**Kick-off: powered gait trainer for our visiting therapy teams**

Our company runs gait therapy in clinics and care homes, and builds the equipment its teams take along. We need a lower-body rehabilitation exoskeleton: a worn, powered frame that moves the hips and knees of people who cannot walk unaided. We will build 50 a year. It is a premium product; safety and fit come before cost, but tooling must make sense at that number.

**Wearers.** They are 160 to 190 cm tall and weigh up to 100 kg, with hips 350 to 410 mm wide and waists of 880 to 1000 mm round. They wear their own shoes, up to 290 mm long and 115 mm wide. One machine serves several people a day. Wearers balance on crutches, and use their arms to help in standing up.

**Movement.** It must walk in steps of 200 to 600 mm, each lasting 1.2 to 2 s, and sit down on and rise from a chair. Hips and knees must bend to 95 degrees, and hips reach 15 degrees behind upright. A limp foot must clear the floor in the swing, and the wearer must be able to lean forward over a planted foot.

**Therapist.** One walks behind and may have to catch the wearer: allow 300 N on either hand-hold, in the fore-aft direction. The therapist must be able to stop the machine at once. After a stop or a loss of power the joints must not give way, yet helpers must be able to free each joint with no power at all.

**Place and handling.** It is used indoors and travels by van. It must pass a doorway 850 mm clear at every setting, and weigh no more than 32 kg, so that two people can lift it. It must run for an hour of walking without the mains, at the 25.2 V that our chargers serve. Hard surfaces are wiped with disinfectant; whatever touches clothing must come off for washing.

## Design

**What one wearer asks of a joint**

I start with the hip, because it carries everything below it. A 100 kg wearer's leg weighs about 10 kg at the thigh, 4.7 kg at the calf and 1.5 kg at the foot. Held out straight and level, with those weights at the cuffs and the sole, it asks 9.81 × (10 × 0.172 + 4.7 × 0.552 + 1.5 × 0.93) = 56 N·m. The machine's own leg comes on top, and I estimate 96 N·m in all, or about 106 with the leg at its longest. Standing up is harder on the knees: some 88 kg of wearer and 17 kg of machine lie above them, and if their centre is 250 mm behind, that makes 105 × 9.81 × 0.25 = 257 N·m, or 129 N·m each. The wearer's arms help there. So I want about 110 N·m for seconds, and less than half of that for walking, which I estimate at 40 N·m.

Speed comes from the shortest step. A knee that bends 60° and straightens again in 1.2 s averages 100°/s, and a sine of that average peaks at 157°/s.

A flat 90 mm motor gives 0.95 N·m at 2900 rpm. A size 25 strain wave reducer of 100 to 1, with its flexspline held and its outer ring turning, gives 101 to 1. That makes 2900 / 101 = 28.7 rpm, or 172°/s. The motor could give 0.95 × 101 × 0.7 = 67 N·m, so the reducer sets the ratings: 47 N·m continuous, 110 N·m peak. The same motor, reducer, bearing and brake serve hips and knees, 200 sets a year; stop rings, covers and sockets differ by place.

**Where the motor sits**

I can put the motor beside the reducer with a belt between them, or in line with it. Beside it, the drive gets about 27 mm thinner, the length of the motor, but needs a belt, a tensioner and a second bearing set. In line, it is 107 mm deep from dome to cover. With hips set fully wide and legs tilted fully out, the machine then measures about 740 mm over the knee covers. The doorway has room for that, so the belt goes. The cover's tail holds the motor's driver board, which keeps the motor leads short.

The drum is the output and is screwed to the link above; the motor rides on the link below. Between them runs one crossed roller bearing, 50 × 80 × 13 mm. I allow 128 N·m of side moment in single stance with no help from the crutches. On the bearing's 64 mm roller circle that is 2 × 128 / 0.064 = 4 kN, against a static rating of 20.9 kN. The drum's ear has less to spare: at 16 mm deep, I estimate peaks of 190 MPa in its notches, where 7075 bears about 160 MPa in full reversal, and somewhat more when, as here, the load mostly acts one way. So the ear is 21 mm deep. Bending stress falls with the square of the depth, which leaves about 190 × (16 / 21)² = 110 MPa. That still needs a fatigue test before anyone walks in it. The added depth lies toward the wearer, where the dome stands out further still; outward, it would leave hardly any wall beside the thigh rod's socket.

The brake sits on the motor's shaft, where 1 N·m becomes 101 N·m at the joint. On the joint itself it would have to be a hundred times stronger. It closes by springs when current fails. A red knob at the rear of each cover swings 18° and latches it open, so helpers need no power. A steel dog at 44 mm radius ends the travel inside the drive; at peak torque it takes 110 / 0.044 = 2.5 kN.

**One frame, many legs**

By usual proportions, people of 160 to 190 cm measure 392 to 466 mm from hip to knee and 456 to 542 mm from knee to floor. Sets of exchangeable links would do it, but with several wearers a day someone would always be rebuilding a leg. I use round rods in slit, clamped sleeves: 370 to 490 mm at the thigh, 420 to 575 mm from knee to floor, or 590 mm on the foot's second row of screw holes, which the tallest may need for their shoes. A screw in a closed groove keeps each rod from turning or coming out. At full length 56 mm of thigh rod and 36 mm of shank rod stay in their sleeves.

The thigh rod is solid 7075, 22 mm across. Its groove and scale lie on the neutral axis of the knee's torque, so 110 N·m gives 106 MPa where it leaves the knee's yoke. If the whole 128 N·m of side moment reaches it, that alone gives 106 × 128 / 110 = 123 MPa there, and more at the groove; how the two add up over many steps has to be worked out. At the pelvis, two slides in a beam set the gap between the drums' domes from 320 to 460 mm. Each hip also tilts, 4° in to 3° out. Under a narrow pelvis the legs must stand upright or outward: at the narrowest setting and 4° in, the soles would overlap by some 60 mm.

**The ankle: sprung, not driven**

A fifth and sixth drive at the ankles is tempting. The bought parts alone weigh 1.4 kg, and at 855 mm from the hip they add 12 N·m to the 96 already there. That uses up the 110, and a longer leg goes beyond it. So the ankle is a sprung hinge with two adjustable stops. The heel spring's 112 N against the toe spring's 10 N, at 22 mm, gives 2.2 N·m to lift a limp foot.

The toe stop takes the wearer's lean: 981 N at 100 mm ahead of the ankle is 98 N·m at every step. The shank rod, 18 mm outside and 12 mm inside, then bends at about 220 MPa, more at the housing's mouth. Aluminium would not last at that, so it is tempered 42CrMo4 tube. The sole plate is the same steel, 3.04 mm thick and hardened after bending.

**Holding the trunk, and the therapist's hands**

Both hips at rated torque turn the back unit with 94 N·m. At the cushion's top screws, 344 mm above the hips, that is 273 N, and I allow 320 N; at both hips' peak it is 220 / 0.344 = 640 N. The back plate that takes it is one sheet of 4.76 mm 7075, with a cushion in front and the batteries, boards and guarded stop button behind. Between its windows, 190 mm below those screws, 136 mm of width are left, which see 640 × 190 × 6 / (136 × 4.76²) = 237 MPa at that peak, about half of what makes 7075 yield. The straps and their buckles have yet to be tested at it. The corset, belt and shoulder straps are sewn into one harness that hangs in gated slots, so it comes off without tools.

A hand-hold stands on each slide. With 300 N at mid-grip, 54.5 mm above its foot, the post's 16 mm foot sees 42 MPa, and the M6 screw under it needs 42 × 167 = 7 kN of preload to keep that foot shut. The slide, 146 mm out from its clamp at worst, sees 33 MPa.

**Making, wiring, putting together**

Fifty machines pay for no injection moulds. Links, drums and ankle parts are milled, mostly from 7075; shafts and pins are turned; the back plate, cuff shells and soles are cut from sheet and, where needed, bent. Covers, domes and the back case are printed in PA12 and vapour-smoothed, so they wipe clean. Pads, straps and treads are cut from sheet stock. Motors, reducers, bearings, brakes, encoders, buckles and connectors are bought.

Two packs of 25.2 V and 5.7 Ah feed one cable a side. It runs to the hip, and a second runs on to the knee with 565 mm of free length behind it for the swing and the length setting. The stop button cuts the motors' relays and the brakes' supply together, with no firmware between.

Each drive is built and wired on the bench: bearing into drum, then hub, chassis, reducer, brake, link, motor, board and cover. The back unit is joined next, then each leg from the hip down with its cuffs, then the harness; the leg cables are plugged into the back case last. A drive comes off its upper link with four screws.

**The check**

- Wearers' height and hip width: met, by the ranges above. Waist: the corset should close round 800 to 1100 mm; to be tried on people.
- Shoes: met. The sole is 325 mm long for shoes of 290, with about 127 mm for their 115 between the rivet heads of the instep strap.
- Bending: met. Hips reach 108° and 21° behind upright, knees 104°, against 95°, 15° and 95°.
- Steps: met for speed at the motors' 24 V, 170°/s rated against 157; on nearly empty packs, at about 21 V, missed by the sum, as 170 × 21 / 24 = 149. So the controller must have the wearer seated before they fall to 22.5 V, which costs some running time. That gives 170 × 22.5 / 24 = 159, so close to 157 that losses in the cables may eat the difference: the test must settle the limit. Legs at 26° forward and 14° back span 630 mm at a 930 mm leg; shorter legs swing a few degrees further, within the range. Gait is to be tested.
- Sitting and rising: the knees' peak of 110 N·m falls short of 129, so the arms must take about 15% of the load, as the brief allows. To be tested.
- Limp foot and forward lean: to be tested. A heavy shoe may beat 2.2 N·m; the heel spring must then be stronger. I estimate 400 MPa in the sole plate at 100 N·m, which its hardened steel should bear. The shank rod's stress at the housing's mouth has to be worked out, and its life tested.
- 300 N on a hand-hold: met by the stresses above; a pull test follows.
- Stop and power loss: the button acts without firmware; how fast the brakes close is to be tested. Their 101 N·m at each joint holds a level leg at middle lengths (96), but falls short at the longest (106) and early in rising, where the knees need 129: missed there, unless friction in the gearing and the wearer's arms make it up, which is to be tested. The brakes must grow to 1.5 N·m, or 151 at the joint, which may deepen the drive; whether the reducer, rated for peaks of 110, bears 151 when they catch a moving leg has to be checked. Freeing by hand: each brake latches open without power, but how hard the gearing then is to turn backwards has to be measured; if it is too hard for helpers, the gearing must change.
- Doorway: met, about 740 mm of the 850.
- Van: how the frame, which doesn't stand by itself, is stowed and tied down has to be worked out.
- Mass: I design to 24 kg, but a tally link by link comes nearer 27.7 kg. Both are under 32 kg; to be weighed.
- An hour's walking: 11.4 Ah at an estimated 9.4 A, of which the motors take 8, gives 1.2 h, or about 1.1 h if the voltage limit leaves a tenth in the packs. The stronger brakes may draw 0.5 A more, by estimate, and 11.4 × 0.9 / 9.9 then gives 1.04 h, with hardly any room for a higher voltage limit; to be tested, and if it falls short, the packs must grow. Supply: 25.2 V is the packs' nominal voltage, 7 × 3.6, but filling them takes 7 × 4.2 = 29.4 V. I have to ask whether our chargers reach that; if they end at 25.2 V, packs or chargers must change.
- Cleaning: the smoothed covers wipe clean, the harness comes off without tools and the cuff pads peel off. Whether the harness's leather trim stands washing is to be tested. The back cushion misses the need: it touches clothing above the corset, but its leather cover is glued on. It must get one that comes off.
- Cost: not costed.

Two more weak spots remain. The hip tilt holds by the friction of two M8 screws, about 130 N·m by estimate against 128; if it slips, a screw meets the end of its slot. Toothed faces must lock it instead, though it then sets only in steps; their pitch, and how they get past the movable depth spacers, has to be worked out.

And a bent knee can catch fingers from behind. Between the drum, its ear and the shank block, a bend of 112° would leave about 11 mm, where a finger needs 25, so the knee stops at 104°. A finger 27 mm thick that touches all three needs 44° + 35° = 79° between the flanks of ear and block, and these then stand 180 − 104 + 3 = 79° apart. Further out, where the cover's flank closes on the knee's yoke, the gap is missed: it is under 10 mm even at 95°, so no earlier stop helps, and a guard has to be worked out. It must cover the inner gap too: a knee pushed on to its steel dog, about 1.4° past the 104°, leaves a finger only some 24.5 mm there.

The model that follows lacks the stronger brakes, the toothed faces, the knee's guard and the cushion's removable cover. Release waits until they are drawn and tested.

design.py (build123d, millimetres) builds the pieces and their assembly, and ends with product, the parts list, where each made piece names the folder of its shop programs. Its other words: bodies: what moves as one, the first standing still; joins: how the copies of a body hold; joints: a tree, each at 0 in the pose drawn; stops: copies that meet at the end of a range; couples: gears, screws, belts and cables; followers: pushed along until they touch; springs: their two ends; order: each copy with the way it comes from, and how far; show: about six seconds of the product at work; stands: false if it is held, hung or bolted down; yearly: how many are made in a year; spec: the ratings, loads, sizes and flows of such a product; drives: what moves each axis; tools: tool points with their payload; balances: it walks, flies, swims or balances; harnesses: wires and cables with their ends, holds and runs, cut to length. Part 1 of 5:

FILE: design.py
"""A leg's pieces are drawn in the frame of their joint: X down the link, Y to the front of the right leg, Z outward along the axis."""
import math
from collections import defaultdict, namedtuple
from functools import cache

from build123d import *


# ---- Skeleton
HIP_X, CANT = 265, 0.5  # both legs swing straight ahead, and lean in by this angle
THIGH, SHANK, ANKLE_HEIGHT = 435, 420, 75
THIGH_Z, SHANK_Z = -18, -20  # the rods' lines, inboard of the seam between drum and cover
HIP_POSE, SHANK_LEAN = 75, 4
HIP_RANGE, KNEE_RANGE, ANKLE_RANGE = (-21, 108), (-2, 104), (-25, 15)  # flexion and toes-up count positive
THIGH_RANGE, SHANK_RANGE, WIDTH_TRAVEL = (370, 490), (345, 500), (-54, 16)
TILT_RANGE = (-4, 3)  # outward counts positive: under a narrow pelvis the legs are set out, so that the soles pass each other
HIP_Z = ANKLE_HEIGHT + math.cos(math.radians(CANT)) * (THIGH * math.cos(math.radians(HIP_POSE)) + SHANK * math.cos(math.radians(SHANK_LEAN))) + SHANK_Z * math.sin(math.radians(CANT))

LEG_KG = {"Thigh": 10, "Calf": 4.7, "Foot": 1.5}  # one leg of a wearer of 100 kg

# ---- Fits and threads. Cap screws are 12.9, the others 10.9; in metal all take medium threadlocker, those of settings a nylon patch
SLIP, RUN, TIGHT, LEAD_IN = 0.02, 0.06, 0.02, 0.4
PITCH = {2.5: 0.45, 3: 0.5, 4: 0.7, 5: 0.8, 6: 1, 8: 1.25, 18: 1.5}
CLEAR = {2.5: 2.9, 3: 3.4, 4: 4.5, 5: 5.5, 6: 6.6, 8: 9}

# ---- Drive, outside
DRUM_D, DRUM_IN, DRUM_OUT = 94, -44, -3
EAR_OUT, EAR_END, EAR_HALF, EAR_THREAD, EAR_ROOT = -23, -76, 24.5, 11, 4  # the ear carries the side moment of single stance, with 110 MPa in its notches at 128 N m; its depth and its root's fillet lie in the link
EAR_FORK, EAR_FORK_HALF, EAR_WEB, EAR_PLAY = -58.5, 11.7, -31, 0.2  # it straddles the socket of the thigh rod
EAR_SCREWS = [(x, k * y) for x, y in ((-53, 16.5), (-68, 16.5)) for k in (-1, 1)]  # countersunk, so that the ear can't slip when the torque reverses
RIM_END, DOME_RISE = -42, 9
SNAP_Z, SNAP_DEPTH, BARB = -40.2, 0.5, 0.35  # the groove that holds the dome
BARBS, BARB_SPAN, DOME_FOOT_W = 4, 20, 0.8  # the span is in degrees
COVER_R, COVER_RIM, COVER_TOP, COVER_CROWN, COVER_EDGE, COVER_WALL = 58, 1, 56, 700, 12, 2.5
TAIL_ROOT, TAIL_END, TAIL_CORNER, TAIL_BLEND = (20, 51), (164, 30), 14, 30
SKIRT_END = (56, 66)  # round the drum the rim comes down over the stop ring, and rises between these
BOSS_AT, BOSS_SIZE, BOSS_WALL = (47, 57, 28), (26, 28), 7  # the stimulator socket's face
FLANGE_SIZE, FLANGE_T, FLANGE_EDGE = (23, 23), 1.5, 3
# ---- Drive, inside
SPLINE_D, SPLINE_SEAT, SPLINE_W, SPLINE_PCD = 85, -30, 8, 74
FLEX_D, FLEX_FACE, FLEX_BOSS_D, FLEX_BOSS_T, FLEX_BORE, FLEX_PCD = 63, -20.5, 40, 3.5, 20, 30
WAVE_END, WAVE_BORE, KEY, KEY_L, KEY_Z = -43.2, 11, 4, 10, -36.5
ROLLER_BORE, ROLLER_D, ROLLER_W, ROLLER_SHOULDER = 50, 80, 13, 58
ROLLER_IN = DRUM_OUT - ROLLER_W
RING_SHEET, RING_T, RING_PCD, RING_BORE = 7.94, 3, 87, 67
DOG_R, DOG_W, DOG_TOP, DOG_PLAY, DOG_TRACK, OVERRUN, LEDGE_TOP = 44, 6, 4.5, 0.3, 136, 1, 6.2  # the end stop: a dog on the stop ring runs in a blind groove of the chassis, where no finger gets
RING_SCREW_ANGLES, RING_DOWEL_ANGLES = (20, 62, 104, 152), (0, 83)  # they let the stop ring on in one turn only
ENCODER_D, ENCODER_T, ENCODER_SEAT, ENCODER_GAP = 80, 1.4, -0.5, 0.3
PILOT_D, PILOT_END, CLAMP_GAP = 42, -8, 0.15  # pilot and drum end short, so that the screws clamp both rings of the roller bearing
SEAL_BORE, SEAL_D, SEAL_W = 12, 22, 7  # DIN 3760 A
CHASSIS_IN, CHASSIS_OUT, CHASSIS_BOSS_D, WELL_D, WELL_FLOOR = 2, 8, 65, 88, 5
DECK_X, DECK_HALF, DECK_TOP = (13, 60), 31, 13  # the deck carries the side moment of single stance from the bearing to the link
CUP_FLANGE_D, CUP_FLANGE_T, CUP_PCD, CUP_ROOF = 107, 3, 100, 19
MOTOR_D, MOTOR_FACE, MOTOR_L, MOTOR_PCD, MOTOR_PILOT, MOTOR_SHAFT, MOTOR_SHAFT_END = 90, 23.5, 27.4, 40, 22, 10, 9
COUPLING_D, COUPLING_FLATS, COUPLING_FOOT, GRUB_Z = 17, 14, 12, 19.5
MOTOR_KEY, MOTOR_KEY_L, MOTOR_KEY_Z, MOTOR_KEY_FLOOR, KEYWAY_TOP = 3, 8, 18, 3.2, 7.4  # DIN 6885
BRAKE_D, BRAKE_H, BRAKE_PCD, BRAKE_DISC_Z, BRAKE_SEAT = 56, 12.5, 49, 14, 9
RELEASE_Z, RELEASE_AT, RELEASE_SWING, RELEASE_REACH, RELEASE_STEM = 15.4, -114, 18, 39, (4, 20)  # the brake's hand release; its knob stands out of the cover's rear
TRACK_R, READER_SCREWS, LEAD_Z = 37, [(-8.5, -34.5), (8.5, -34.5)], 15.5
DECK_SCREWS, LINK_SCREWS, LINK_DOWELS = ([(x, y) for x in rows for y in (-15.5, 15.5)] for rows in ([53], [78, 138], [108]))
COVER_SCREWS = [(x, k * y) for x, y in ((66, 35), (124, 27.5)) for k in (-1, 1)]
COVER_RIBS, COVER_RIB_R = (52, 95, 150), 50  # the ribs stand on the motor cup's flange, at these angles to either side
COVER_BEAM_X, COVER_BEAM_FOOT = (47, 51), 35  # ribs and beam hold the roof off the rotor when someone leans on the cover
SOCKET_X, SOCKET_Y, SOCKET_HOLE, SOCKET_L, PANEL_NUT_T, ELBOW_Z, ELBOW_REACH = 85, 30, 12.3, 10, 3, -9.5, 36
BOARD_T, DRIVER_X, DRIVER_Z, DRIVER_SIZE = 1.6, 108, 12, (94, 44)
DRIVER_HOLES = [(x, y) for x in (-43, 43) for y in (-18, 18)]
TERMINATOR_SIZE, TERMINATOR_AT = (3.2, 1.6, 0.55), (37.7, 12.6)  # an EIA 1206 chip, and its pads on the driver board

# ---- Thigh
LINK_HALF, NOSE_R, BLOCK_END, SLIT = 21, 48.5, 148, 1.6
NOSE_PLATE_T, NOSE_PLATE_END = 4.76, 62
SLEEVE_HALF, CLAMP_HALF, CLAMP_FROM, SLEEVE_END, CLAMP_TOP, THIGH_CLAMP = 14, 16.5, 226, 258, 36, (248, 28)
SEAT_POCKET, REAR_POCKETS, POCKET_W, POCKET_CORNER, POCKET_WALL = (68, BLOCK_END), [(83, 133), (143, 172)], 22, 8.5, 2  # they lighten the sleeve, under the chassis and from behind
THIGH_SAW, RELIEF_X, RELIEF_D = (80, (210, 32), (226, 48)), 173.5, 5.5  # the slitting saw's diameter and the way of its centre, from where it stops; the hole that ends the slit
THIGH_ROD_D, THIGH_ROD_L, THIGH_FLAT, THIGH_BORE_L, THIGH_KEY_X, CLIP_X = 22, 226, 9.8, 182, 232, 244
TICK_STEP, TICK_W, TICK_DEPTH = 10, 1.6, 0.3
YOKE_END, YOKE_IN, YOKE_OUT, YOKE_FRONT, YOKE_HORN = -92, -36, -4, 19.5, (-42, 39.5)
YOKE_PIN_X, YOKE_PIN_L = -76, 40  # the rod's pin goes in from behind, and has 9 of seat in each wall
YOKE_BACK = [(YOKE_END, -23, 4), (-54, -23, 12), (-42, -20.3)]  # no horn behind the knee: bent to 104 degrees, it leaves room for a finger of 25 (ISO 13854) between drum, ear and shank block, but not between cover and yoke, where a guard is still to come
YOKE_SOCKET = 30  # the rod goes in at its full size, with no step: 45 MPa at rated torque, 106 at peak
YOKE_SLOPE = math.degrees(math.atan2(YOKE_HORN[1] - YOKE_FRONT, YOKE_HORN[0] - YOKE_END))
STRIP_L, STRIP_W, STRIP_T, STRIP_LAP, STRIP_HOLES = 54, 14, 2.66, 22, (6, 15)
THIGH_LUG_X, THIGH_CARRIER_X, THIGH_CUFF_Z, KNOB_AT, THIGH_CUFF_X = (172, 190), 140, -50, (-37, -41), 172
THIGH_SHELL_SCREWS = [(x, y) for x in (148, 164) for y in (-13, 13)]
CUFF_PINS, CUFF_PIN_D, CUFF_PIN_L = (4, -26), 8, 32  # two pins in reamed holes carry the cuff's force and moment; the knob only keeps it on them

# ---- Shank
BLOCK_IN, TUBE_D, TUBE_TOP, TUBE_END, TUBE_PIN_X = -36, 28, 112, 242, 122
TUBE_LUG_L, TUBE_LUG_HALF, TUBE_LUG_REACH, SHANK_CLAMP = 14, 8, 26, (235, -20)
SHANK_SAW = (63, (226, -37))
SHANK_ROD_D, SHANK_ROD_TOP, SHANK_KEY_X, ANKLE_SOCKET = 18, 126, 214, 30
SHANK_ROD_BORE = 12  # seamless tube of tempered steel: the ankle's stop bends it at every step
CALF_BRACKET_X, CALF_CUFF_Z, CALF_CUFF_X = (94, 140), -52, 117
CALF_SCREWS, CALF_GROOVES = [(x, y) for x in (101, 133) for y in (-16.5, 16.5)], (110.5, 123.5)
LOW_CLAMP_T, LOW_CUFF_Z, LOW_CUFF_X, LOW_SCREW_Y, LOW_CLAMP_Y = 14, -62, 325, 7, -17

# ---- Ankle and foot; Z counts from the shank rod's line
ANKLE_TOP, ANKLE_BOTTOM, ANKLE_HALF, ANKLE_OUT, ANKLE_IN, ANKLE_SHOULDER, ANKLE_EDGE = -38, 26, 35, 22, -24, 18, 6
COLLAR_D, COLLAR_TOP, ANKLE_PIN_X = 25, -50, -28
NOTCH_FLOOR, NOTCH_W, CHANNEL_Y = -30.5, 20, 22  # a notch in each shoulder bares a stop screw
FORK_HALF, FORK_STEPS = 7.1, [(65, 3.3, 1), (34, 5.7, -14)]  # width, corner and roof of the stirrup's pocket
CHEEK_POCKETS, CHEEK_POCKET_Y, CHEEK_POCKET_ROOF = [(-21.5, -10), (9.4, 19.8)], (8, 29), -8
PIVOT_D, PIVOT_L, PIVOT_END, BUSH_D, STIRRUP_T, NECK_HALF = 10, 35, 17, 12, 12, 15
PIVOT_JOURNAL_D, BUSH_CHAMFER = PIVOT_D - 0.02, 1  # flanged composite bushes 10 x 12 run on a shaft f7; their seat H7 is chamfered for the bend of the flange
PIVOT_LAND_D, PIVOT_LAND_L, PIVOT_RELIEF, PIVOT_NOSE = PIVOT_D + 0.01, 9, 2, 0.8  # the pin is m6 only in the inboard cheek, so its press fit never passes the bushes
# Each stop: a hardened roller, bedded in an arm of the stirrup, lifts a hardened plunger until its rim meets the hollow stop screw. The spring stands inside the two, so no setting squeezes it further.
# At 100 N m the roller bears 4.5 kN: 1900 MPa on the plunger, 50 MPa in its bed
STOP_PIN_D, STOP_PIN_R, STOP_PIN_DIP, STOP_PIN_PROUD = 8, 25, 12, 2  # at its end of the range a roller lies so many degrees under the pivot's level
PIVOT_SEAT, STOP_PIN_BED = PIVOT_D - TIGHT, STOP_PIN_D - TIGHT  # press fits, by undersize reamers
PLUNGER_D, PLUNGER_L, PLUNGER_FLOOR, SPRING_BORE, SPRING_D, SPRING_COILS = 16.3, 22, 3, 14, 13.6, 9.5
STOP_SCREW_D, STOP_SCREW_L, STOP_SCREW_ROOF, STOP_SCREW_KEY, STOP_THREAD_END, LOCK_X = 18, 14, 5, 6.1, -9, -23
Channel = namedtuple("Channel", "way end setting wire free")  # the screw sets its stop anywhere from the end of the range to 0; with both at 0 the ankle is locked
CHANNELS = {"heel": Channel(-1, ANKLE_RANGE[0], ANKLE_RANGE[0], 2, 48),  # 112 N against 10 N: their 2 N m hold a limp foot and its shoe up in the swing
            "toe": Channel(1, ANKLE_RANGE[1], 6, 1.1, 44)}  # this stop takes the wearer's lean with his weight 100 ahead of the ankle
STIRRUP_ROWS, STIRRUP_SCREWS, STIRRUP_END = (46, 61), (-38, -22, 22, 38), 67  # the second row lengthens the leg
WEDGE_T, WEDGE_ANGLE = 3.5, (TILT_RANGE[1] - TILT_RANGE[0]) / 2
TREAD_T, SOLE_T, FILM_T, INSOLE_T, SOLE_BEND, SOLE_K = 3, 3.04, 0.5, 3, 6.1, 0.43
SOLE_OFFSET, TOE_CAP_Y = 95, -196
SOLE_POINTS = [(-56, 0), (-57, -56), (-61, -116), (-53, -170), (-29, -213), (3, -228), (34, -213), (55, -170), (62, -116), (59, -56), (56, 0), (52, 48), (34, 84), (0, 97), (-34, 84), (-52, 48)]
TONGUE_W, TAB_W, TAB_TOP = 108, 90, 37  # the tongue carries the moment of the ankle's stop: 400 MPa at 100 N m
INSTEP_Y, INSTEP_HALF, STRAP_TAB_W, STRAP_TAB_H, STRAP_TAB_HOLE = -62, 69, 22, 26, 19

# ---- Cuffs. A path runs clockwise through corners (inboard, forward, radius) on the pad's outer face
# The ratchet gives 90 mm and the strap's spare holes the rest: thighs of 435 to 635, calves of 310 to 510, shins of 200 to 340
Cuff = namedtuple("Cuff", "path strap_path pad_t pad_w strap_w buckle_at strap_shift hole_step")
SHELL_T, STRAP_T, WEBBING_T, CORE_W, TAPE_T, TAPE_W, SPARE_HOLES = 3.04, 2, 1.5, 38, 1, 7, 2
THIGH_CUFF = Cuff([(172, 10), (146, -92, 62), (36, -92, 42), (0, -42, 55), (0, 56, 60), (26, 108, 32), (126, 108, 85), (194, 22, 60), (180, -45)],
                  [(30, -92 - SHELL_T), (172, -92 - SHELL_T, 70), (202, 22, 75), (134, 108, 88), (38, 108)], 10, 100, 84, 62, 22, 55)
CALF_CUFF = Cuff([(112, 28), (130, -82, 48), (32, -82, 42), (0, -38, 50), (0, 36, 44), (36, 78, 38), (148, 78, 54), (148, -34)],
                 [(42, -82 - SHELL_T), (140, -82 - SHELL_T, 58), (170, -8, 70), (152, 78, 64), (46, 78)], 12, 90, 64, 72, 14, 55)
LOW_CUFF = Cuff([(80, 12), (88, -50, 30), (22, -50, 26), (0, -24, 26), (0, 24, 26), (22, 50, 26), (104, 50, 36), (104, -20)],
                [(24, -50 - SHELL_T), (108, -50 - SHELL_T, 42), (108, 50, 40), (24, 50)], 8, 56, 46, 50, 0, 35)
CUFFS = {"Thigh": THIGH_CUFF, "Calf": CALF_CUFF, "Low": LOW_CUFF}
INSTEP_PATH = [(0, 14), (0, 38, 16), (40, 74, 34), (94, 74, 44), (2 * INSTEP_HALF - 2, 40, 22), (2 * INSTEP_HALF - 2, 14)]
STRAP_OUT = WEBBING_T + STRAP_T  # a cuff strap is leather on a core of webbing
LADDER_W, LADDER_T, LADDER_BEND, TOOTH_H, TOOTH_PITCH, BUCKLE_BASE = 20, 2, 11, 1.8, 5, 2
INSTEP_PAD_T, INSTEP_PAD_W = 5, 78
STRAP_DROOP = {"right": 14, "left": 52}

# ---- Pelvis and back; heights count from the hip axis
ARM_RISE, ARM_SLOPE, ARM_W, ARM_IN, ARM_OUT, ARM_EDGE, ARM_CLIP_Y = 68, 42, 44, -30, -6, 4, -125
BACK_Y, BACK_T = 180, 4.76
BACK_WINDOWS, BACK_WINDOW_W = [((x, 154), (x, top)) for x, top in ((-84, 280), (-28, 296), (28, 296), (84, 280))] + [((-10, 72), (10, 72))], 42
BEAM_L, BEAM_H, BEAM_WEB, BEAM_LIP, BEAM_CLAMPS, BEAM_WINDOW = 300, 56, 18, 8, (100, 136), (124, 34)
BEAM_SCREWS = [(x, z) for x in (-118, -70, 70, 118) for z in (-12, 12)]
SLIDE_Y = BACK_Y + BACK_T + BEAM_WEB
SLIDE_H, SLIDE_T, SLIDE_FROM, SLIDE_TO, ARM_SCREW_GAP = 40, 16, 70, 275, 20
DEPTH_SPACERS, SPACER_T = 2, 20  # moved behind the slide, they bring the hip axis from 158 to 138 or 118 ahead of the wearer's back
SLIDE_TOP, TILT_PIVOT_D, TILT_PIVOT_SEAT = SLIDE_H / 2 - 0.05, 10, 4.5
HANDLE_X, POST_D, POST_FOOT, GRIP_D, GRIP_L = 222, 22, 7, 29, 95
HANDLE_OUTER_X, HANDLE_SINK = 266, 6.2  # on a narrow pelvis the handle takes the outer hole, which leaves the fingers room beside the case
CASE_Z, CASE_WALL, CASE_DEPTH, LID_DEPTH, CASE_CORNER = 216, 2.5, 68, 20, 22
CASE_SIDE = [(152, -116), (152, 30), (143, 110), (60, 122)]
CASE_SCREWS = [(x, y) for x in (-120, 120) for y in (-72, 86)]
LID_SCREWS = [(k * x, y) for x, y in ((138, -102), (131, 98), (28, 22)) for k in (-1, 1)]  # the last two posts take a blow on the stop button
PACK_SIZE, PACK_AT, PACK_STRAP_W, PACK_STRAP_T, PACK_PAD_T, PACK_SQUEEZE = (68, 132, 40), (104, 8), 20, 3.04, 3, 1
POWER_SIZE, POWER_Y, CONTROL_SIZE, CONTROL_Y, CASE_BOARD_Z = (128, 116), -48, (100, 60), 70, 10
CASE_SOCKET, CHARGE_AT, STOP_AT = (50, 55), (-80, 55), (0, 22)
GUARD_R, GUARD_W, GUARD_H = 36, 44, 32  # two cheeks keep a chair's back off the stop button
PAD_SIDE, PAD_T, HIDE_T, QUILT_LINES = [(141, 36), (141, 155), (132, 245), (112, 298), (52, 359)], 15, 1, (150, 250)
BACKING_T, TEE_HOLE, PAD_SCREWS = 3, 5.5, [(k * x, y) for x, y in ((40, ARM_RISE), (122, 126), (36, 344)) for k in (-1, 1)]
CORSET_T, CORSET_Y, CORSET_X, WING_T, WING_LAP = 5, 158, 192, 3, 20
CORSET_SIDES = [(-32, -4), (-CORSET_X, 12, 22), (-CORSET_X, CORSET_Y, 80), (104, CORSET_Y, 70), (CORSET_X, 71, 70), (CORSET_X, 20, 45), (232, -44)]
WING_BEND, WING_PEAK, WING_RETURN = (214, 70, 40), (153, 131), [(218, 70, 40), (258, -42)]
BELT_Z, BELT_SLOT_X, BELT_SLOT, EAR_W, SLOT_GATE = 11, 140, (6, 40), 40, 4
LAP_Y, LAP_SAG, LAP_REACH, LAP_BUCKLE_X, LAP_SPARE = 52, 65, 120, -105, 130  # the lap strap closes the hip belt round 800 to 1200; empty, it sags behind the thigh cuffs
SHOULDER_T, SHOULDER_W, SHOULDER_Y, SHOULDER_SWING, WEBBING_W = 5, 36, 159, 35, 25
ANCHOR_AT, ANCHOR_BAR = 14, (WEBBING_T, 7)  # along and above the slanted edge of the back plate: the split bar that a shoulder strap's eye hangs on
BELT_TAIL_L, BELT_TAIL_FOLD, BELT_TAIL_AT, FLAP_TAIL_L, FLAP_TAIL_AT = 56, (18, 55, 6, 0), 128, 90, (112, 163)
HEM_TAIL_L, HEM_TAIL_AT = 44, (133, 22)
SHOULDER_PATH = [PAD_SIDE[4], (*PAD_SIDE[3], 90), (162, 208, 200), (CORSET_X + CORSET_T + 2 * WEBBING_T, 70, 200), (CORSET_X + CORSET_T + 2 * WEBBING_T, -20)]

X, Y, Z = Vector(1, 0, 0), Vector(0, 1, 0), Vector(0, 0, 1)
FROM_BASE = (Align.CENTER, Align.CENTER, Align.MIN)
FAR = 3000


# ---------------------------------------------------------------- features
def polar(radius, angle):
    return radius * math.cos(math.radians(angle)), radius * math.sin(math.radians(angle))


def ring_of(pcd, count, start=0):
    return [polar(pcd / 2, start + 360 * k / count) for k in range(count)]


def level(spots, z):
    return [(x, y, z) for x, y in spots]


def corners(size, inset=4):
    return [(i * (size[0] / 2 - inset), k * (size[1] / 2 - inset)) for i in (-1, 1) for k in (-1, 1)]


def both_sides(side):
    return [*side, *((-p[0], *p[1:]) for p in reversed(side))]


def rods(spots, way, d, length, mode=Mode.ADD):
    with Locations(*(Plane(p, z_dir=way) for p in spots)):
        Cylinder(d / 2, length, align=FROM_BASE, mode=mode)


def drill(spots, way, d, depth):
    rods(spots, way, d, depth, Mode.SUBTRACT)


def tap(spots, way, d, depth):
    """A blind thread, with the tap drill's run-out under it."""
    drill(spots, way, d, depth)
    drill(spots, way, round(d - PITCH[d] + 0.01, 1), depth + 3 * PITCH[d])


def sink(spots, way, d, depth):
    """A clearance hole for an ISO 10642 screw."""
    drill(spots, way, CLEAR[d], depth)
    with Locations(*(Plane(p, z_dir=way) for p in spots)):
        Cone(1.12 * d, d / 2, 0.62 * d, align=FROM_BASE, mode=Mode.SUBTRACT)


def block(x, y, z, mode=Mode.ADD):
    with Locations((sum(x) / 2, sum(y) / 2, sum(z) / 2)):
        Box(*(abs(b - a) for a, b in (x, y, z)), mode=mode)


def trace(points, closed=False):
    """Lines through (x, y) or (x, y, radius), with an arc at each corner that has a radius."""
    at, ends, arcs = [Vector(*p[:2]) for p in points], [], []
    for k, p in enumerate(points):
        if len(p) < 3:
            ends.append((at[k], at[k]))
            arcs.append([])
            continue
        back, on = (at[k - 1] - at[k]).normalized(), (at[(k + 1) % len(at)] - at[k]).normalized()
        reach = p[2] / math.tan(math.radians(back.get_angle(on)) / 2)
        ends.append((at[k] + back * reach, at[k] + on * reach))
        arcs.append([Edge.make_tangent_arc(ends[k][0], -back, ends[k][1])])
    return [e for k in range(0 if closed else 1, len(at)) for e in (Edge.make_line(ends[k - 1][1], ends[k][0]), *arcs[k])]


def outline(points):
    face = Face(Wire(trace(points, closed=True)))
    return face if face.normal_at().Z > 0 else -face


def slab(face, start, end, plane=Plane.XY, mode=Mode.ADD):
    extrude(plane.offset(start) * face, amount=end - start, dir=plane.z_dir, mode=mode)


def spin(points, mode=Mode.ADD):
    """Revolves a half section of (radius, z) about Z."""
    revolve(Plane.XZ * outline(points), Axis.Z, mode=mode)


def spin_along_x(points):
    revolve(outline([(x, r) for r, x in points]), Axis.X)


def slot_face(a, b, width):
    with BuildSketch() as slot:
        SlotCenterPoint(((a[0] + b[0]) / 2, (a[1] + b[1]) / 2), b, width)
    return slot.face()


def arc_slot(radius, middle, span, width):
    with BuildSketch() as slot:
        SlotArc(Edge.make_circle(radius, start_angle=middle - span / 2, end_angle=middle + span / 2), width)
    return slot.face()


def rounded(length, width, radius, centre=(0, 0)):
    with BuildSketch() as face:
        with Locations(centre):
            RectangleRounded(length, width, radius)
    return face.face()


def hexagon(across_flats):
    return outline(ring_of(across_flats / math.cos(math.pi / 6), 6))


def inset(face, by):
    return Face(face.outer_wire().offset_2d(-by)) if by else face


def pierced(face, spots, d):
    with BuildSketch() as blank:
        add(face)
        with Locations(*spots):
            Circle(d / 2, mode=Mode.SUBTRACT)
    return blank.face()


def other_hand(part, about=Plane.XZ):
    with BuildPart() as twin:
        mirror(part, about)
    return twin.part


# ---------------------------------------------------------------- sheet, straps and pads
Sheet = namedtuple("Sheet", "blank thick bends plane neutral", defaults=[0.5])  # the blank lies along X; a bend is (x where it starts, angle, inner radius, skew)


def flat_sheet(face, thick):
    return Sheet(face, thick, [], Plane.XY.offset(-thick / 2))


def allowance(sheet, angle, radius):
    return math.radians(abs(angle)) * (radius + sheet.neutral * sheet.thick)


def swing(sheet, angle, radius, share=1.0):
    centre = sheet.thick + radius if angle > 0 else -radius
    return Pos(0, 0, centre) * Rot(0, -angle * share, 0) * Pos(0, 0, -centre)


def flats_of(sheet):
    """Where the blank's origin has got to for each flat of a bent sheet."""
    places = [sheet.plane.location]
    for x, angle, radius, skew in sheet.bends:
        line = Pos(x, 0) * Rot(0, 0, skew)
        places.append(places[-1] * line * swing(sheet, angle, radius) * Pos(-allowance(sheet, angle, radius), 0) * line.inverse())
    return places


def stretches(sheet):
    """The flats and bends of a sheet, as solids that meet face to face."""
    rest, solids, places = sheet.blank, [], flats_of(sheet)
    for (x, angle, radius, skew), here in zip(sheet.bends, places):
        line, run = Pos(x, 0) * Rot(0, 0, skew), allowance(sheet, angle, radius)
        solids += [here * Solid.extrude(f, Z * sheet.thick) for f in (rest & line * Pos(-FAR / 2, 0) * Face.make_rect(FAR, FAR)).faces()]
        square, shares = line.inverse() * rest, [k / 12 for k in range(13)]
        chords = [sorted(sorted(v.Y for v in e.vertices()) for e in (square & Edge.make_line((run * s, -FAR), (run * s, FAR))).edges()) for s in shares]
        for strand in zip(*chords):
            cuts = [here * line * swing(sheet, angle, radius, s) * Wire.make_polygon([(0, a, 0), (0, b, 0), (0, b, sheet.thick), (0, a, sheet.thick)]) for s, (a, b) in zip(shares, strand)]
            pivot = Plane(here * line * Pos(0, 0, sheet.thick + radius if angle > 0 else -radius))
            even = all(math.dist(chord, strand[0]) < 1e-4 for chord in strand)
            solids.append(Solid.revolve(Face(cuts[0]), abs(angle), Axis(pivot.origin, pivot.y_dir * -math.copysign(1, angle))) if even else Solid.make_loft(cuts))
        rest = Compound((rest & line * Pos(run + FAR / 2, 0) * Face.make_rect(FAR, FAR)).faces())
    return solids + [places[-1] * Solid.extrude(f, Z * sheet.thick) for f in rest.faces()]


def folded(*sheets):
    solids = [solid for sheet in sheets for solid in stretches(sheet)]
    with BuildPart() as piece:
        add(solids)
    return piece.part


def senses(path):
    """For each point of a path, 1 where it turns clockwise and -1 where it turns the other way."""
    at = [Vector(*p[:2]) for p in path]
    return [1, *(-math.copysign(1, (b - a).cross(c - b).Z) for a, b, c in zip(at, at[1:], at[2:])), 1]


def beside(path, out):
    """The path that runs `out` to the left of another."""
    at = [Vector(*p[:2]) for p in path]
    lefts = [Z.cross((b - a).normalized()) for a, b in zip(at, at[1:])]
    moved = [p + (m + n) * (out / (1 + m.dot(n))) for p, m, n in zip(at, [lefts[0], *lefts], [*lefts, lefts[-1]])]
    return [(q.X, q.Y, *(r + sense * out for r in p[2:])) for p, q, sense in zip(path, moved, senses(path))]


def turned_back(start, end, radius, sense):
    """The two corners by which a path that has run from start to end folds back on itself."""
    aside = Z.cross((Vector(*end[:2]) - Vector(*start[:2])).normalized()) * -sense * (2 * radius + 0.4)
    return [(*end[:2], radius), (end[0] + aside.X, end[1] + aside.Y, radius)]


def on_flat(path, flat, share=0.5):
    point = trace(path)[2 * flat].position_at(share)
    return point.X, point.Y


def station(path, flat, point, out=0):
    """A place on one flat of a path: X along the path, Z outward."""
    way = trace(path)[2 * flat].tangent_at(0)
    return Plane(point, x_dir=way, z_dir=Z.cross(way)).offset(out).location


def beyond(place, by, out=0):
    return tuple((place * Pos(by, 0, out)).position)[:2]


def hoop(path, out, thick, cut):
    """A band along a path, its outer face `out` beside it; cut(length) gives its blank."""
    edges, bends, x = trace(beside(path, out - thick / 2)), [], 0
    for k, edge in enumerate(edges):
        if k % 2:
            bends.append((x, senses(path)[(k + 1) // 2] * math.degrees(edge.length / edge.radius), edge.radius - thick / 2, 0))
        x += edge.length
    way = edges[0].tangent_at(0)
    return Sheet(cut(x), thick, bends, Plane(beside(path, out)[0], x_dir=way, z_dir=way.cross(Z)))


def unrolled(path, out, marks):
    """Marks are (stretch, height): the flats and bends of a path count from 0, and the decimals are a share of that stretch. It gives their places in the blank."""
    lengths = [edge.length for edge in trace(beside(path, out))] + [0]
    return [(sum(lengths[:int(at)]) + at % 1 * lengths[int(at)], height) for at, height in marks]


def strip(width, corner):
    return lambda length: rounded(length, width, corner, (length / 2, 0))


def punched(sheet, flat, points, d):
    back = flats_of(sheet)[flat].inverse()
    return sheet._replace(blank=pierced(sheet.blank, [tuple((back * Pos(*p)).position)[:2] for p in points], d))


def spot_on(sheet, x):
    """Where a point of the blank's middle line gets to, on a flat or in a bend."""
    places = flats_of(sheet)
    for (start, angle, radius, _), here in zip(sheet.bends, places):
        if x < start + (run := allowance(sheet, angle, radius)):
            return here * Pos(min(x, start), 0) * swing(sheet, angle, radius, max(x - start, 0) / run)
    return places[-1] * Pos(x, 0)


def edging(face, width=TAPE_W, gap=0):
    """Binding tape round a blank, open at its first end by `gap`."""
    with BuildSketch() as tape:
        add(face)
        add(inset(face, width), mode=Mode.SUBTRACT)
        if gap:
            Rectangle(2 * gap, gap, mode=Mode.SUBTRACT)
    return tape.face()


# ---------------------------------------------------------------- the drive of hips and knees
@cache
def cover_outline(by=0):
    with BuildSketch() as plan:
        Circle(COVER_R, mode=Mode.ADD)
        add(outline([TAIL_ROOT, (*TAIL_END, TAIL_CORNER), (TAIL_END[0], -TAIL_END[1], TAIL_CORNER), (TAIL_ROOT[0], -TAIL_ROOT[1])]))
        fillet([v for v in plan.vertices() if TAIL_ROOT[0] < v.X < COVER_R], TAIL_BLEND)
    return inset(plan.face(), by)


@cache
def cover_body(by=0):
    """The cover's skin, or the room that lies `by` under it: a crowned roof that falls toward the tail."""
    with BuildPart() as skin:
        slab(cover_outline(by), DRUM_OUT - by, COVER_TOP + 1)
        with Locations(Location((0, 0, COVER_TOP - COVER_CROWN), (90, 0, 0))):
            Sphere(COVER_CROWN - by, mode=Mode.INTERSECT)
        fillet(skin.faces().filter_by(GeomType.SPHERE).edges(), COVER_EDGE - by)
    return skin.part


@cache
def make_right_cover():
    x, y, z = BOSS_AT
    with BuildPart() as cover:
        add(cover_body())
        slab(rounded(*BOSS_SIZE, 4, (x, z)), -y, -y + 18, Plane.XZ)
        fillet(cover.faces().filter_by(Plane.XZ).sort_by(Axis.Y)[-1].edges(), 1.5)
        add(cover_body(COVER_WALL), mode=Mode.SUBTRACT)
        slab(outline([(SKIRT_END[0], DRUM_OUT), (SKIRT_END[1], COVER_RIM), (TAIL_END[0] + 1, COVER_RIM), (TAIL_END[0] + 1, DRUM_OUT)]), -COVER_R, COVER_R, Plane.XZ, Mode.SUBTRACT)
        slab(rounded(*(s - 2 * COVER_WALL for s in BOSS_SIZE), 2, (x, z)), -y + BOSS_WALL, -y + 20, Plane.XZ, Mode.SUBTRACT)
        drill([BOSS_AT], -Y, SOCKET_HOLE, BOSS_WALL)
        drill([(x + u, y, z + v) for u, v in corners(FLANGE_SIZE, FLANGE_EDGE)], -Y, 2, BOSS_WALL - 1.5)
        with BuildPart() as posts:
            rods(level(COVER_SCREWS, CHASSIS_OUT), Z, 8, COVER_TOP)
            with Locations(*(Rot(0, 0, k * angle) * Pos(COVER_RIB_R, 0, CHASSIS_OUT + CUP_FLANGE_T) for angle in COVER_RIBS for k in (-1, 1))):
                Box(COVER_R, COVER_WALL, COVER_TOP, align=(Align.MIN, Align.CENTER, Align.MIN))
            block(COVER_BEAM_X, (-COVER_R, COVER_R), (COVER_BEAM_FOOT, COVER_TOP))
            add(cover_body(COVER_WALL / 2), mode=Mode.INTERSECT)
        drill(level(COVER_SCREWS, CHASSIS_OUT), Z, 4, 8)
        slab(slot_face((0, 0), (0, CHASSIS_OUT + 6), 7), TAIL_END[0] - COVER_WALL - 1, TAIL_END[0], Plane.YZ, Mode.SUBTRACT)  # vent, and way out for the sole's cable
        half = COVER_R * math.sin(math.radians(RELEASE_SWING / 2)) - 0.3
        slab(slot_face((-half, RELEASE_Z), (half, RELEASE_Z), RELEASE_STEM[0] + 0.6), COVER_R - 2 * COVER_WALL, COVER_R, Plane.YZ.rotated((0, 0, RELEASE_AT)), Mode.SUBTRACT)
    return cover.part


@cache
def make_left_cover():
    return other_hand(make_right_cover())


@cache
def make_dome():
    """Its skirt stands on the circular spline and bows between the barbs, so that it snaps into the drum by hand and comes off with a suction cup."""
    foot, r, bore, knee = SPLINE_SEAT - SPLINE_W, SPLINE_D / 2 - 0.1, SPLINE_D / 2 - 1.5, RIM_END + 1.3
    toe, crest = r - 0.2, SPLINE_D / 2 + BARB
    barb = Plane.XZ * outline([(toe, SNAP_Z), (crest, SNAP_Z + 0.1), (crest, SNAP_Z + 0.5), (toe, foot)])
    with BuildPart() as dome:
        with BuildSketch(Plane.XZ):
            with BuildLine():
                TangentArc((0, RIM_END - DOME_RISE), (r, RIM_END), tangent=(1, 0))
                Polyline((r, RIM_END), (r, SNAP_Z + 1.5), (toe, foot), (toe - DOME_FOOT_W, foot), (bore, knee))
                TangentArc((0, RIM_END - DOME_RISE + COVER_WALL), (bore, knee), tangent=(1, 0))
                Line((0, RIM_END - DOME_RISE), (0, RIM_END - DOME_RISE + COVER_WALL))
            make_face()
        revolve(axis=Axis.Z)
        revolve([Rot(0, 0, 360 * k / BARBS - BARB_SPAN / 2) * barb for k in range(BARBS)], Axis.Z, BARB_SPAN)
    return dome.part


RING_SCREWS = [polar(RING_PCD / 2, k * angle) for angle in RING_SCREW_ANGLES for k in (-1, 1)]
RING_DOWELS = [polar(RING_PCD / 2, angle) for angle in RING_DOWEL_ANGLES]


@cache
def ear_outline():
    with BuildSketch() as ear:
        Circle(DRUM_D / 2)
        add(outline([(-30, 27), (EAR_END, EAR_HALF, 5), (EAR_END, -EAR_HALF, 5), (-30, -27)]))
        fillet([v for v in ear.vertices() if -DRUM_D / 2 < v.X < -30], 10)
    return ear.face()


@cache
def ear_fork(by=0):
    """The ear where it has its full depth."""
    with BuildSketch() as fork:
        add(ear_outline())
        add(outline([(2 * EAR_END, -EAR_FORK_HALF), (EAR_FORK, -EAR_FORK_HALF, 5), (EAR_FORK, EAR_FORK_HALF, 5), (2 * EAR_END, EAR_FORK_HALF)]), mode=Mode.SUBTRACT)
        fillet(fork.vertices().sort_by_distance((EAR_END, 0))[:2], 5)
    return inset(fork.face(), by)


def ear_seat(turn=0):
    """The hollow nose, the pockets and the threads by which a link takes a drum."""
    place = Rot(0, 0, turn)
    drill([(0, 0, DRUM_IN)], Z, DRUM_D + 1, DRUM_OUT - DRUM_IN)
    drill([(0, 0, DRUM_IN)], Z, DRUM_D + 2 * EAR_ROOT, EAR_OUT + 0.6 * EAR_ROOT - DRUM_IN)
    slab(place * ear_fork(-EAR_PLAY), DRUM_IN, EAR_OUT, mode=Mode.SUBTRACT)
    tap([(place * Pos(*p, EAR_OUT)).position for p in EAR_SCREWS], Z, 6, EAR_THREAD)


@cache
def make_drum():
    r = DRUM_D / 2
    with BuildPart() as drum:
        slab(ear_fork(), DRUM_IN, EAR_OUT + EAR_ROOT)
        spin([(r, EAR_OUT, EAR_ROOT), (2 * r, EAR_OUT), (2 * r, DRUM_OUT), (r, DRUM_OUT)], Mode.SUBTRACT)
        slab(ear_outline(), DRUM_IN, EAR_WEB)
        rods([(0, 0, DRUM_IN)], Z, DRUM_D, DRUM_OUT - CLAMP_GAP - DRUM_IN)
        drill([(0, 0, DRUM_IN)], Z, RING_BORE, DRUM_OUT - DRUM_IN)
        drill([(0, 0, DRUM_IN)], Z, SPLINE_D, SPLINE_SEAT - DRUM_IN)  # H7 seat of a size 25 circular spline
        drill([(0, 0, SNAP_Z)], Z, SPLINE_D + 2 * SNAP_DEPTH, SLIT)
        drill([(0, 0, DRUM_OUT)], -Z, ROLLER_D, ROLLER_W)  # H7 bearing seat
        drill(level(ring_of(SPLINE_PCD, 8), SPLINE_SEAT), Z, 4, ROLLER_IN - SPLINE_SEAT)
        tap(level(RING_SCREWS, DRUM_OUT), -Z, 3, 6.5)
        drill(level(RING_DOWELS, DRUM_OUT), -Z, 3, 6.5)
        sink(level(EAR_SCREWS, DRUM_IN), Z, 6, EAR_OUT - DRUM_IN)
    return drum.part


EAR_TURN = 90 - ARM_SLOPE
HIP_SWING, KNEE_SWING = tuple(a - EAR_TURN for a in HIP_RANGE), tuple(-a for a in KNEE_RANGE)  # of the right leg's links, as their drums see them
ENCODER_BORE = ENCODER_D + 2 * SLIP


def stop_ring_sheet():
    with BuildSketch() as ring:
        Circle(DRUM_D / 2)
        Circle(RING_BORE / 2, mode=Mode.SUBTRACT)
    return Sheet(ring.face(), RING_SHEET, [], Plane.XY.offset(DOG_TOP - RING_SHEET))


@cache
def make_stop_ring(ends, front):
    """It clamps the outer bearing ring. Its dog meets the ends of the chassis' groove just past the range, with 2.5 kN at peak torque"""
    with BuildPart() as ring:
        slab(stop_ring_sheet().blank, DRUM_OUT, DRUM_OUT + RING_T)
        slab(arc_slot(DOG_R, 180 + front * sum(ends) / 2, DOG_TRACK - abs(ends[1] - ends[0]) - 2 * OVERRUN, DOG_W), DRUM_OUT + RING_T, DOG_TOP)
        drill([(0, 0, ENCODER_SEAT)], Z, ENCODER_BORE, RING_T)  # it centres the encoder's ring
        drill(level(RING_SCREWS, DRUM_OUT), Z, CLEAR[3], RING_T)
        drill(level(RING_DOWELS, DRUM_OUT), Z, 3 + SLIP, RING_T)
    return ring.part


HUB_END, SEAL_FLOOR = DRUM_OUT - 0.2, PILOT_END - SEAL_W - 0.3
HUB_OUTSIDE = [(FLEX_BORE / 2 - SLIP / 2 - LEAD_IN, FLEX_FACE - 2.5), (FLEX_BORE / 2 - SLIP / 2, FLEX_FACE - 2.5 + LEAD_IN), (FLEX_BORE / 2 - SLIP / 2, FLEX_FACE), (FLEX_BOSS_D / 2, FLEX_FACE),
               (FLEX_BOSS_D / 2 + 1, FLEX_FACE + 0.3), (ROLLER_SHOULDER / 2, FLEX_FACE + 0.3), (ROLLER_SHOULDER / 2, ROLLER_IN), (ROLLER_BORE / 2, ROLLER_IN), (ROLLER_BORE / 2, HUB_END - LEAD_IN), (ROLLER_BORE / 2 - LEAD_IN, HUB_END)]
HUB_INSIDE = [(PILOT_D / 2 + LEAD_IN, HUB_END), (PILOT_D / 2, HUB_END - LEAD_IN), (PILOT_D / 2, PILOT_END), (SEAL_D / 2 + LEAD_IN, PILOT_END), (SEAL_D / 2, PILOT_END - LEAD_IN), (SEAL_D / 2, SEAL_FLOOR),
              (8.5, SEAL_FLOOR), (8.5, FLEX_FACE - 2.5)]


@cache
def make_hub():
    with BuildPart() as hub:
        spin(HUB_OUTSIDE + HUB_INSIDE)
        drill(level(ring_of(FLEX_PCD, 8), PILOT_END), -Z, CLEAR[5], PILOT_END - FLEX_FACE)
    return hub.part


@cache
def make_chassis():
    through, deck = DECK_TOP - PILOT_END, outline([(DECK_X[0], -DECK_HALF), (DECK_X[1], -DECK_HALF, 8), (DECK_X[1], DECK_HALF, 8), (DECK_X[0], DECK_HALF)])
    with BuildPart() as chassis:
        slab(cover_outline(COVER_WALL + 0.5), CHASSIS_IN, CHASSIS_OUT)
        with BuildSketch(Plane.XY.offset(LEDGE_TOP)) as well:
            Circle(WELL_D / 2)
            add(deck, mode=Mode.SUBTRACT)
            fillet(well.vertices().group_by(Axis.X)[-1], 5)
        extrude(amount=CHASSIS_OUT - LEDGE_TOP, mode=Mode.SUBTRACT)
        with BuildSketch(Plane.XY.offset(WELL_FLOOR)) as floor:  # a ledge stays as the roof of the dog's groove
            Circle(WELL_D / 2 - 1)
            add([inset(deck, -1), arc_slot(DOG_R, 180, DOG_TRACK, DOG_W + 3.2)], mode=Mode.SUBTRACT)
            fillet([v for v in floor.vertices() if v.X < 0 and math.hypot(v.X, v.Y) > WELL_D / 2 - 1.1], 2.5)
            fillet(floor.vertices().group_by(Axis.X)[-1], 4)
        extrude(amount=LEDGE_TOP - WELL_FLOOR, mode=Mode.SUBTRACT)
        slab(arc_slot(DOG_R, 180, DOG_TRACK, DOG_W + 2 * DOG_PLAY), CHASSIS_IN, DOG_TOP + DOG_PLAY, mode=Mode.SUBTRACT)
        slab(deck, CHASSIS_OUT, DECK_TOP)
        drill([(0, 0, WELL_FLOOR)], Z, BRAKE_D + 1, DECK_TOP - WELL_FLOOR)
        rods([(0, 0, CHASSIS_IN)], -Z, CHASSIS_BOSS_D, CHASSIS_IN - DRUM_OUT - 1)
        rods([(0, 0, CHASSIS_IN)], -Z, ROLLER_SHOULDER, CHASSIS_IN - DRUM_OUT)
        rods([(0, 0, CHASSIS_IN)], -Z, PILOT_D - SLIP, CHASSIS_IN - PILOT_END - CLAMP_GAP)
        slab(rounded(66, 17, 6, (DRIVER_X + 4, 0)), CHASSIS_IN, CHASSIS_OUT, mode=Mode.SUBTRACT)  # the link closes this window
        for spots, d in (([(0, 0)], 18), ([(0, -TRACK_R)], 8.5), (ring_of(FLEX_PCD, 8), 5), (ring_of(BRAKE_PCD, 3, 60), 3), (ring_of(CUP_PCD, 4, 45), 3), (READER_SCREWS, 2.5), (LINK_DOWELS, 5), (COVER_SCREWS, CLEAR[3]),
                         ([(DRIVER_X + x, y) for x, y in DRIVER_HOLES], 3), ([(SOCKET_X, -SOCKET_Y), (SOCKET_X, SOCKET_Y)], SOCKET_HOLE)):
            drill(level(spots, CHASSIS_OUT), -Z, d, through)
        sink(level(DECK_SCREWS, DECK_TOP) + level(LINK_SCREWS, CHASSIS_OUT), -Z, 5, through)
    return chassis.part


CUP_FOOT = LEDGE_TOP + 0.2
CUP_OUTSIDE = [((WELL_D - RUN) / 2 - LEAD_IN, CUP_FOOT), ((WELL_D - RUN) / 2, CUP_FOOT + LEAD_IN), ((WELL_D - RUN) / 2, CHASSIS_OUT), (CUP_FLANGE_D / 2, CHASSIS_OUT), (CUP_FLANGE_D / 2, CHASSIS_OUT + CUP_FLANGE_T),
               (MOTOR_D / 2, CHASSIS_OUT + CUP_FLANGE_T), (MOTOR_D / 2, MOTOR_FACE - LEAD_IN), (MOTOR_D / 2 - LEAD_IN, MOTOR_FACE)]
CUP_INSIDE = [(MOTOR_PILOT / 2, MOTOR_FACE), (MOTOR_PILOT / 2, CUP_ROOF), (WELL_D / 2 - 2, CUP_ROOF), (WELL_D / 2 - 2, CUP_FOOT)]
CUP_WINDOW, CUP_PILOT_END = (DECK_HALF + 0.5, CUP_ROOF - 0.5), 14  # half width and top of the way out for the deck and for the brake's and the encoder's leads

CUP_VENTS, CUP_VENT_D = ring_of(66, 12, 15), 13
CUP_NOTCH_W = 19.5  # for the hand release, on either side


@cache
def make_motor_cup():
    with BuildPart() as cup:
        spin(CUP_OUTSIDE + CUP_INSIDE)
        block((0, COVER_R), (-CUP_WINDOW[0], CUP_WINDOW[0]), (CUP_FOOT, CUP_WINDOW[1]), Mode.SUBTRACT)
        block((CUP_PILOT_END, COVER_R), (-COVER_R, COVER_R), (CUP_FOOT, CHASSIS_OUT), Mode.SUBTRACT)
        for side in (-1, 1):
            slab(Rot(0, 0, side * RELEASE_AT) * Pos(COVER_R, 0) * Face.make_rect(COVER_R, CUP_NOTCH_W), CUP_FOOT, CUP_WINDOW[1], mode=Mode.SUBTRACT)
        drill(level(CUP_VENTS, CUP_ROOF), Z, CUP_VENT_D, MOTOR_FACE - CUP_ROOF)
        drill(level(ring_of(CUP_PCD, 4, 45), CHASSIS_OUT), Z, CLEAR[3], CUP_FLANGE_T)
        sink(level(ring_of(MOTOR_PCD, 3), CUP_ROOF), Z, 5, MOTOR_FACE - CUP_ROOF)
    return cup.part


SHAFT_END, SHAFT_TOP, SEAL_TRACK = WAVE_END + 0.2, MOTOR_FACE - 1, (SEAL_FLOOR - 3, PILOT_END + 3)
KEYWAY_END = MOTOR_KEY_Z - MOTOR_KEY_L / 2 - 0.5
SHAFT_OUTSIDE = [((WAVE_BORE - SLIP) / 2 - LEAD_IN, SHAFT_END), ((WAVE_BORE - SLIP) / 2, SHAFT_END + LEAD_IN), ((WAVE_BORE - SLIP) / 2, SPLINE_SEAT), (SEAL_BORE / 2 - 0.1, SPLINE_SEAT), (SEAL_BORE / 2 - 0.1, SEAL_TRACK[0] - 1),
                 *((SEAL_BORE / 2, z) for z in SEAL_TRACK), (COUPLING_FLATS / 2 - 0.2, SEAL_TRACK[1] + 2), (COUPLING_FLATS / 2 - 0.2, COUPLING_FOOT), (COUPLING_D / 2, COUPLING_FOOT + 1.2), (COUPLING_D / 2, SHAFT_TOP)]


@cache
def make_input_shaft():
    with BuildPart() as shaft:
        spin([(0, SHAFT_END), *SHAFT_OUTSIDE, (0, SHAFT_TOP)])
        drill([(0, 0, SHAFT_TOP)], -Z, MOTOR_SHAFT, SHAFT_TOP - MOTOR_SHAFT_END + 0.5)
        tap([(0, 0, SHAFT_END)], Z, 4, 8)
        for side in (-1, 1):  # flats for the brake's disc
            block((-COUPLING_D, COUPLING_D), (side * COUPLING_FLATS / 2, side * COUPLING_D), (COUPLING_FOOT, GRUB_Z - 2.5), Mode.SUBTRACT)
        drill([(0, COUPLING_D / 2, GRUB_Z)], -Y, 3, COUPLING_D / 2)
        slab(slot_face((0, KEY_Z - (KEY_L - KEY) / 2), (0, KEY_Z + (KEY_L - KEY) / 2), KEY), -WAVE_BORE, -3, Plane.XZ, Mode.SUBTRACT)  # DIN 6885 keyway
        slab(rounded(KEYWAY_TOP, MOTOR_KEY, 1.2, (KEYWAY_TOP / 2, 0)), KEYWAY_END, SHAFT_TOP, mode=Mode.SUBTRACT)  # the motor's key takes the torque, the set screw only the reducer's thrust
    return shaft.part


def bare_board(size, holes):
    with BuildPart() as board:
        slab(rounded(*size, 3), 0, BOARD_T)
        drill(level(holes, 0), Z, 3.2, BOARD_T)
    return board.part


@cache
def make_driver_board():
    return bare_board(DRIVER_SIZE, DRIVER_HOLES)


@cache
def make_bus_terminator():
    with BuildPart() as chip:
        Box(*TERMINATOR_SIZE, align=(Align.CENTER, Align.CENTER, Align.MIN))
    return chip.part


@cache
def make_circular_spline():
    with BuildPart() as ring:
        rods([(0, 0, SPLINE_SEAT)], -Z, SPLINE_D - SLIP, SPLINE_W)
        drill([(0, 0, SPLINE_SEAT)], -Z, FLEX_D + 0.6, SPLINE_W)
        drill(level(ring_of(SPLINE_PCD, 8), SPLINE_SEAT), -Z, CLEAR[4], SPLINE_W)
    return ring.part


@cache
def make_flexspline():
    r, boss, mouth = FLEX_D / 2, FLEX_BOSS_D / 2, SPLINE_SEAT - SPLINE_W
    with BuildPart() as cup:
        spin([(FLEX_BORE / 2, FLEX_FACE), (boss, FLEX_FACE), (boss, FLEX_FACE - 0.5), (r, FLEX_FACE - 0.5, 2), (r, mouth), (r - 1, mouth), (r - 1, FLEX_FACE - 1.3, 1.2),
              (boss, FLEX_FACE - 1.3), (boss, FLEX_FACE - FLEX_BOSS_T), (FLEX_BORE / 2, FLEX_FACE - FLEX_BOSS_T)])
        drill(level(ring_of(FLEX_PCD, 8), FLEX_FACE), -Z, CLEAR[5], FLEX_BOSS_T)
    return cup.part


@cache
def make_wave_generator():
    r, face = FLEX_D / 2 - 1.2, SPLINE_SEAT - SPLINE_W + 0.3
    with BuildPart() as plug:
        spin([(WAVE_BORE / 2, SPLINE_SEAT), (r, SPLINE_SEAT), (r, face), (r - 2, face), (r - 2, face + 2), (r - 6, face + 2), (r - 6, face), (12.5, face), (12.5, WAVE_END), (WAVE_BORE / 2, WAVE_END)])
        block((-KEY / 2, KEY / 2), (0, WAVE_BORE / 2 + 1.8), (WAVE_END, SPLINE_SEAT), Mode.SUBTRACT)
    return plug.part


ROLLER_PATH, ROLLER_HALF = 32.15, 3.5


@cache
def make_roller_outer_ring():
    r, middle = ROLLER_PATH + 0.25, ROLLER_W / 2
    with BuildPart() as ring:
        spin([(r, 0), (ROLLER_D / 2, 0, 0.6), (ROLLER_D / 2, ROLLER_W, 0.6), (r, ROLLER_W), (r, middle + ROLLER_HALF), (r + ROLLER_HALF, middle), (r, middle - ROLLER_HALF)])
    return ring.part


@cache
def make_roller_inner_ring():
    r, middle = ROLLER_PATH - 0.25, ROLLER_W / 2
    with BuildPart() as ring:
        spin([(ROLLER_BORE / 2, 0, 0.6), (r, 0), (r, middle - ROLLER_HALF - 0.25), (ROLLER_PATH + ROLLER_HALF, middle), (r, middle + ROLLER_HALF + 0.25), (r, ROLLER_W), (ROLLER_BORE / 2, ROLLER_W, 0.6)])
    return ring.part


def bush(outer, bore, length):
    with BuildPart() as ring:
        rods([(0, 0, 0)], Z, outer, length)
        drill([(0, 0, 0)], Z, bore, length)
    return ring.part


@cache
def make_shaft_seal():
    """Its lip faces the grease, at z = 0."""
    r, rim = SEAL_BORE / 2, SEAL_D / 2
    with BuildPart() as seal:
        spin([(rim - 0.4, SEAL_W), (rim, SEAL_W - 0.7), (rim, 0.7), (rim - 0.4, 0), (rim - 1.4, 0), (rim - 1.4, 5), (r + 2.2, 5), (r + 2.2, 0.4), (r + 1.6, 0.4), (r, 2), (r + 1.4, 5), (r + 1.5, SEAL_W)])
    return seal.part


MOTOR_TAB = (MOTOR_D / 2 + 6, MOTOR_FACE + 4)  # where the leads leave


@cache
def make_motor_stator():
    with BuildPart() as stator:
        rods([(0, 0, MOTOR_FACE - 0.8)], Z, MOTOR_PILOT - SLIP, 22)
        rods([(0, 0, MOTOR_FACE)], Z, MOTOR_D, 7)
        rods([(0, 0, MOTOR_FACE + 9)], Z, MOTOR_D - 12, 14)
        block((0, MOTOR_TAB[0]), (-16, 16), (MOTOR_FACE + 1, MOTOR_FACE + 7))
        drill([(0, 0, MOTOR_FACE - 1)], Z, MOTOR_SHAFT + 0.1, MOTOR_L)
        drill(level(ring_of(MOTOR_PCD, 3), MOTOR_FACE), Z, 5, 6.5)
    return stator.part


@cache
def make_motor_rotor():
    top, r = MOTOR_FACE + MOTOR_L, MOTOR_D / 2
    with BuildPart() as rotor:
        spin([(0, MOTOR_SHAFT_END), ((MOTOR_SHAFT - SLIP) / 2, MOTOR_SHAFT_END), ((MOTOR_SHAFT - SLIP) / 2, top - 3), (r - 5, top - 3), (r - 5, MOTOR_FACE + 8), (r, MOTOR_FACE + 8), (r, top, 2.5), (0, top)])
        drill(level(ring_of(54, 6), top), -Z, 16, 3)
        block((-5, 5), (MOTOR_SHAFT / 2 - 0.5, MOTOR_SHAFT), (MOTOR_SHAFT_END, SHAFT_TOP), Mode.SUBTRACT)
        slab(slot_face(*((0, MOTOR_KEY_Z + k * (MOTOR_KEY_L - MOTOR_KEY) / 2) for k in (-1, 1)), MOTOR_KEY), MOTOR_KEY_FLOOR, MOTOR_SHAFT, Plane.YZ, Mode.SUBTRACT)
    return rotor.part


@cache
def make_brake_magnet():
    top = WELL_FLOOR + BRAKE_H
    with BuildPart() as brake:
        spin([(9.5, WELL_FLOOR), (BRAKE_D / 2, WELL_FLOOR), (BRAKE_D / 2, top), (9.5, top), (9.5, BRAKE_DISC_Z + 1.7), (20.5, BRAKE_DISC_Z + 1.7), (20.5, BRAKE_DISC_Z - 0.2), (9.5, BRAKE_DISC_Z - 0.2)])
        drill(level(ring_of(BRAKE_PCD, 3, 60), top), -Z, CLEAR[3], BRAKE_H)
        drill(level(ring_of(BRAKE_PCD, 3, 60), top), -Z, 6, top - BRAKE_SEAT)
    return brake.part


@cache
def make_brake_disc():
    with BuildPart() as disc:
        with BuildSketch(Plane.XY.offset(BRAKE_DISC_Z)):
            Circle(20)
            with BuildSketch(mode=Mode.SUBTRACT):
                Circle((COUPLING_D + RUN) / 2)
                Rectangle(2 * COUPLING_D, COUPLING_FLATS + RUN, mode=Mode.INTERSECT)
        extrude(amount=1.5)
    return disc.part


@cache
def make_brake_release():
    """Swung round the magnet, this lever lifts the armature by its ramps and drops into a detent."""
    r = BRAKE_D / 2
    with BuildPart() as lever:
        slab(arc_slot(r + 1, 0, 120, 2 - RUN), -2, 2)
        block((r + 1, RELEASE_REACH), (-3, 3), (-2.5, 2.5))
        drill([(RELEASE_REACH, 0, 0)], -X, 3, 7)
    return lever.part


@cache
def make_release_knob():
    r, length = RELEASE_STEM[0] / 2, RELEASE_STEM[1]
    with BuildPart() as knob:
        spin([(0, -5), (1.5, -5), (1.5, 0), (r, 0), (r, length), (5, length, 0.5), (5, length + 7, 2), (0, length + 7)])
    return knob.part


@cache
def make_encoder_ring():
    return bush(ENCODER_D, 4 * TRACK_R - ENCODER_D, ENCODER_T)
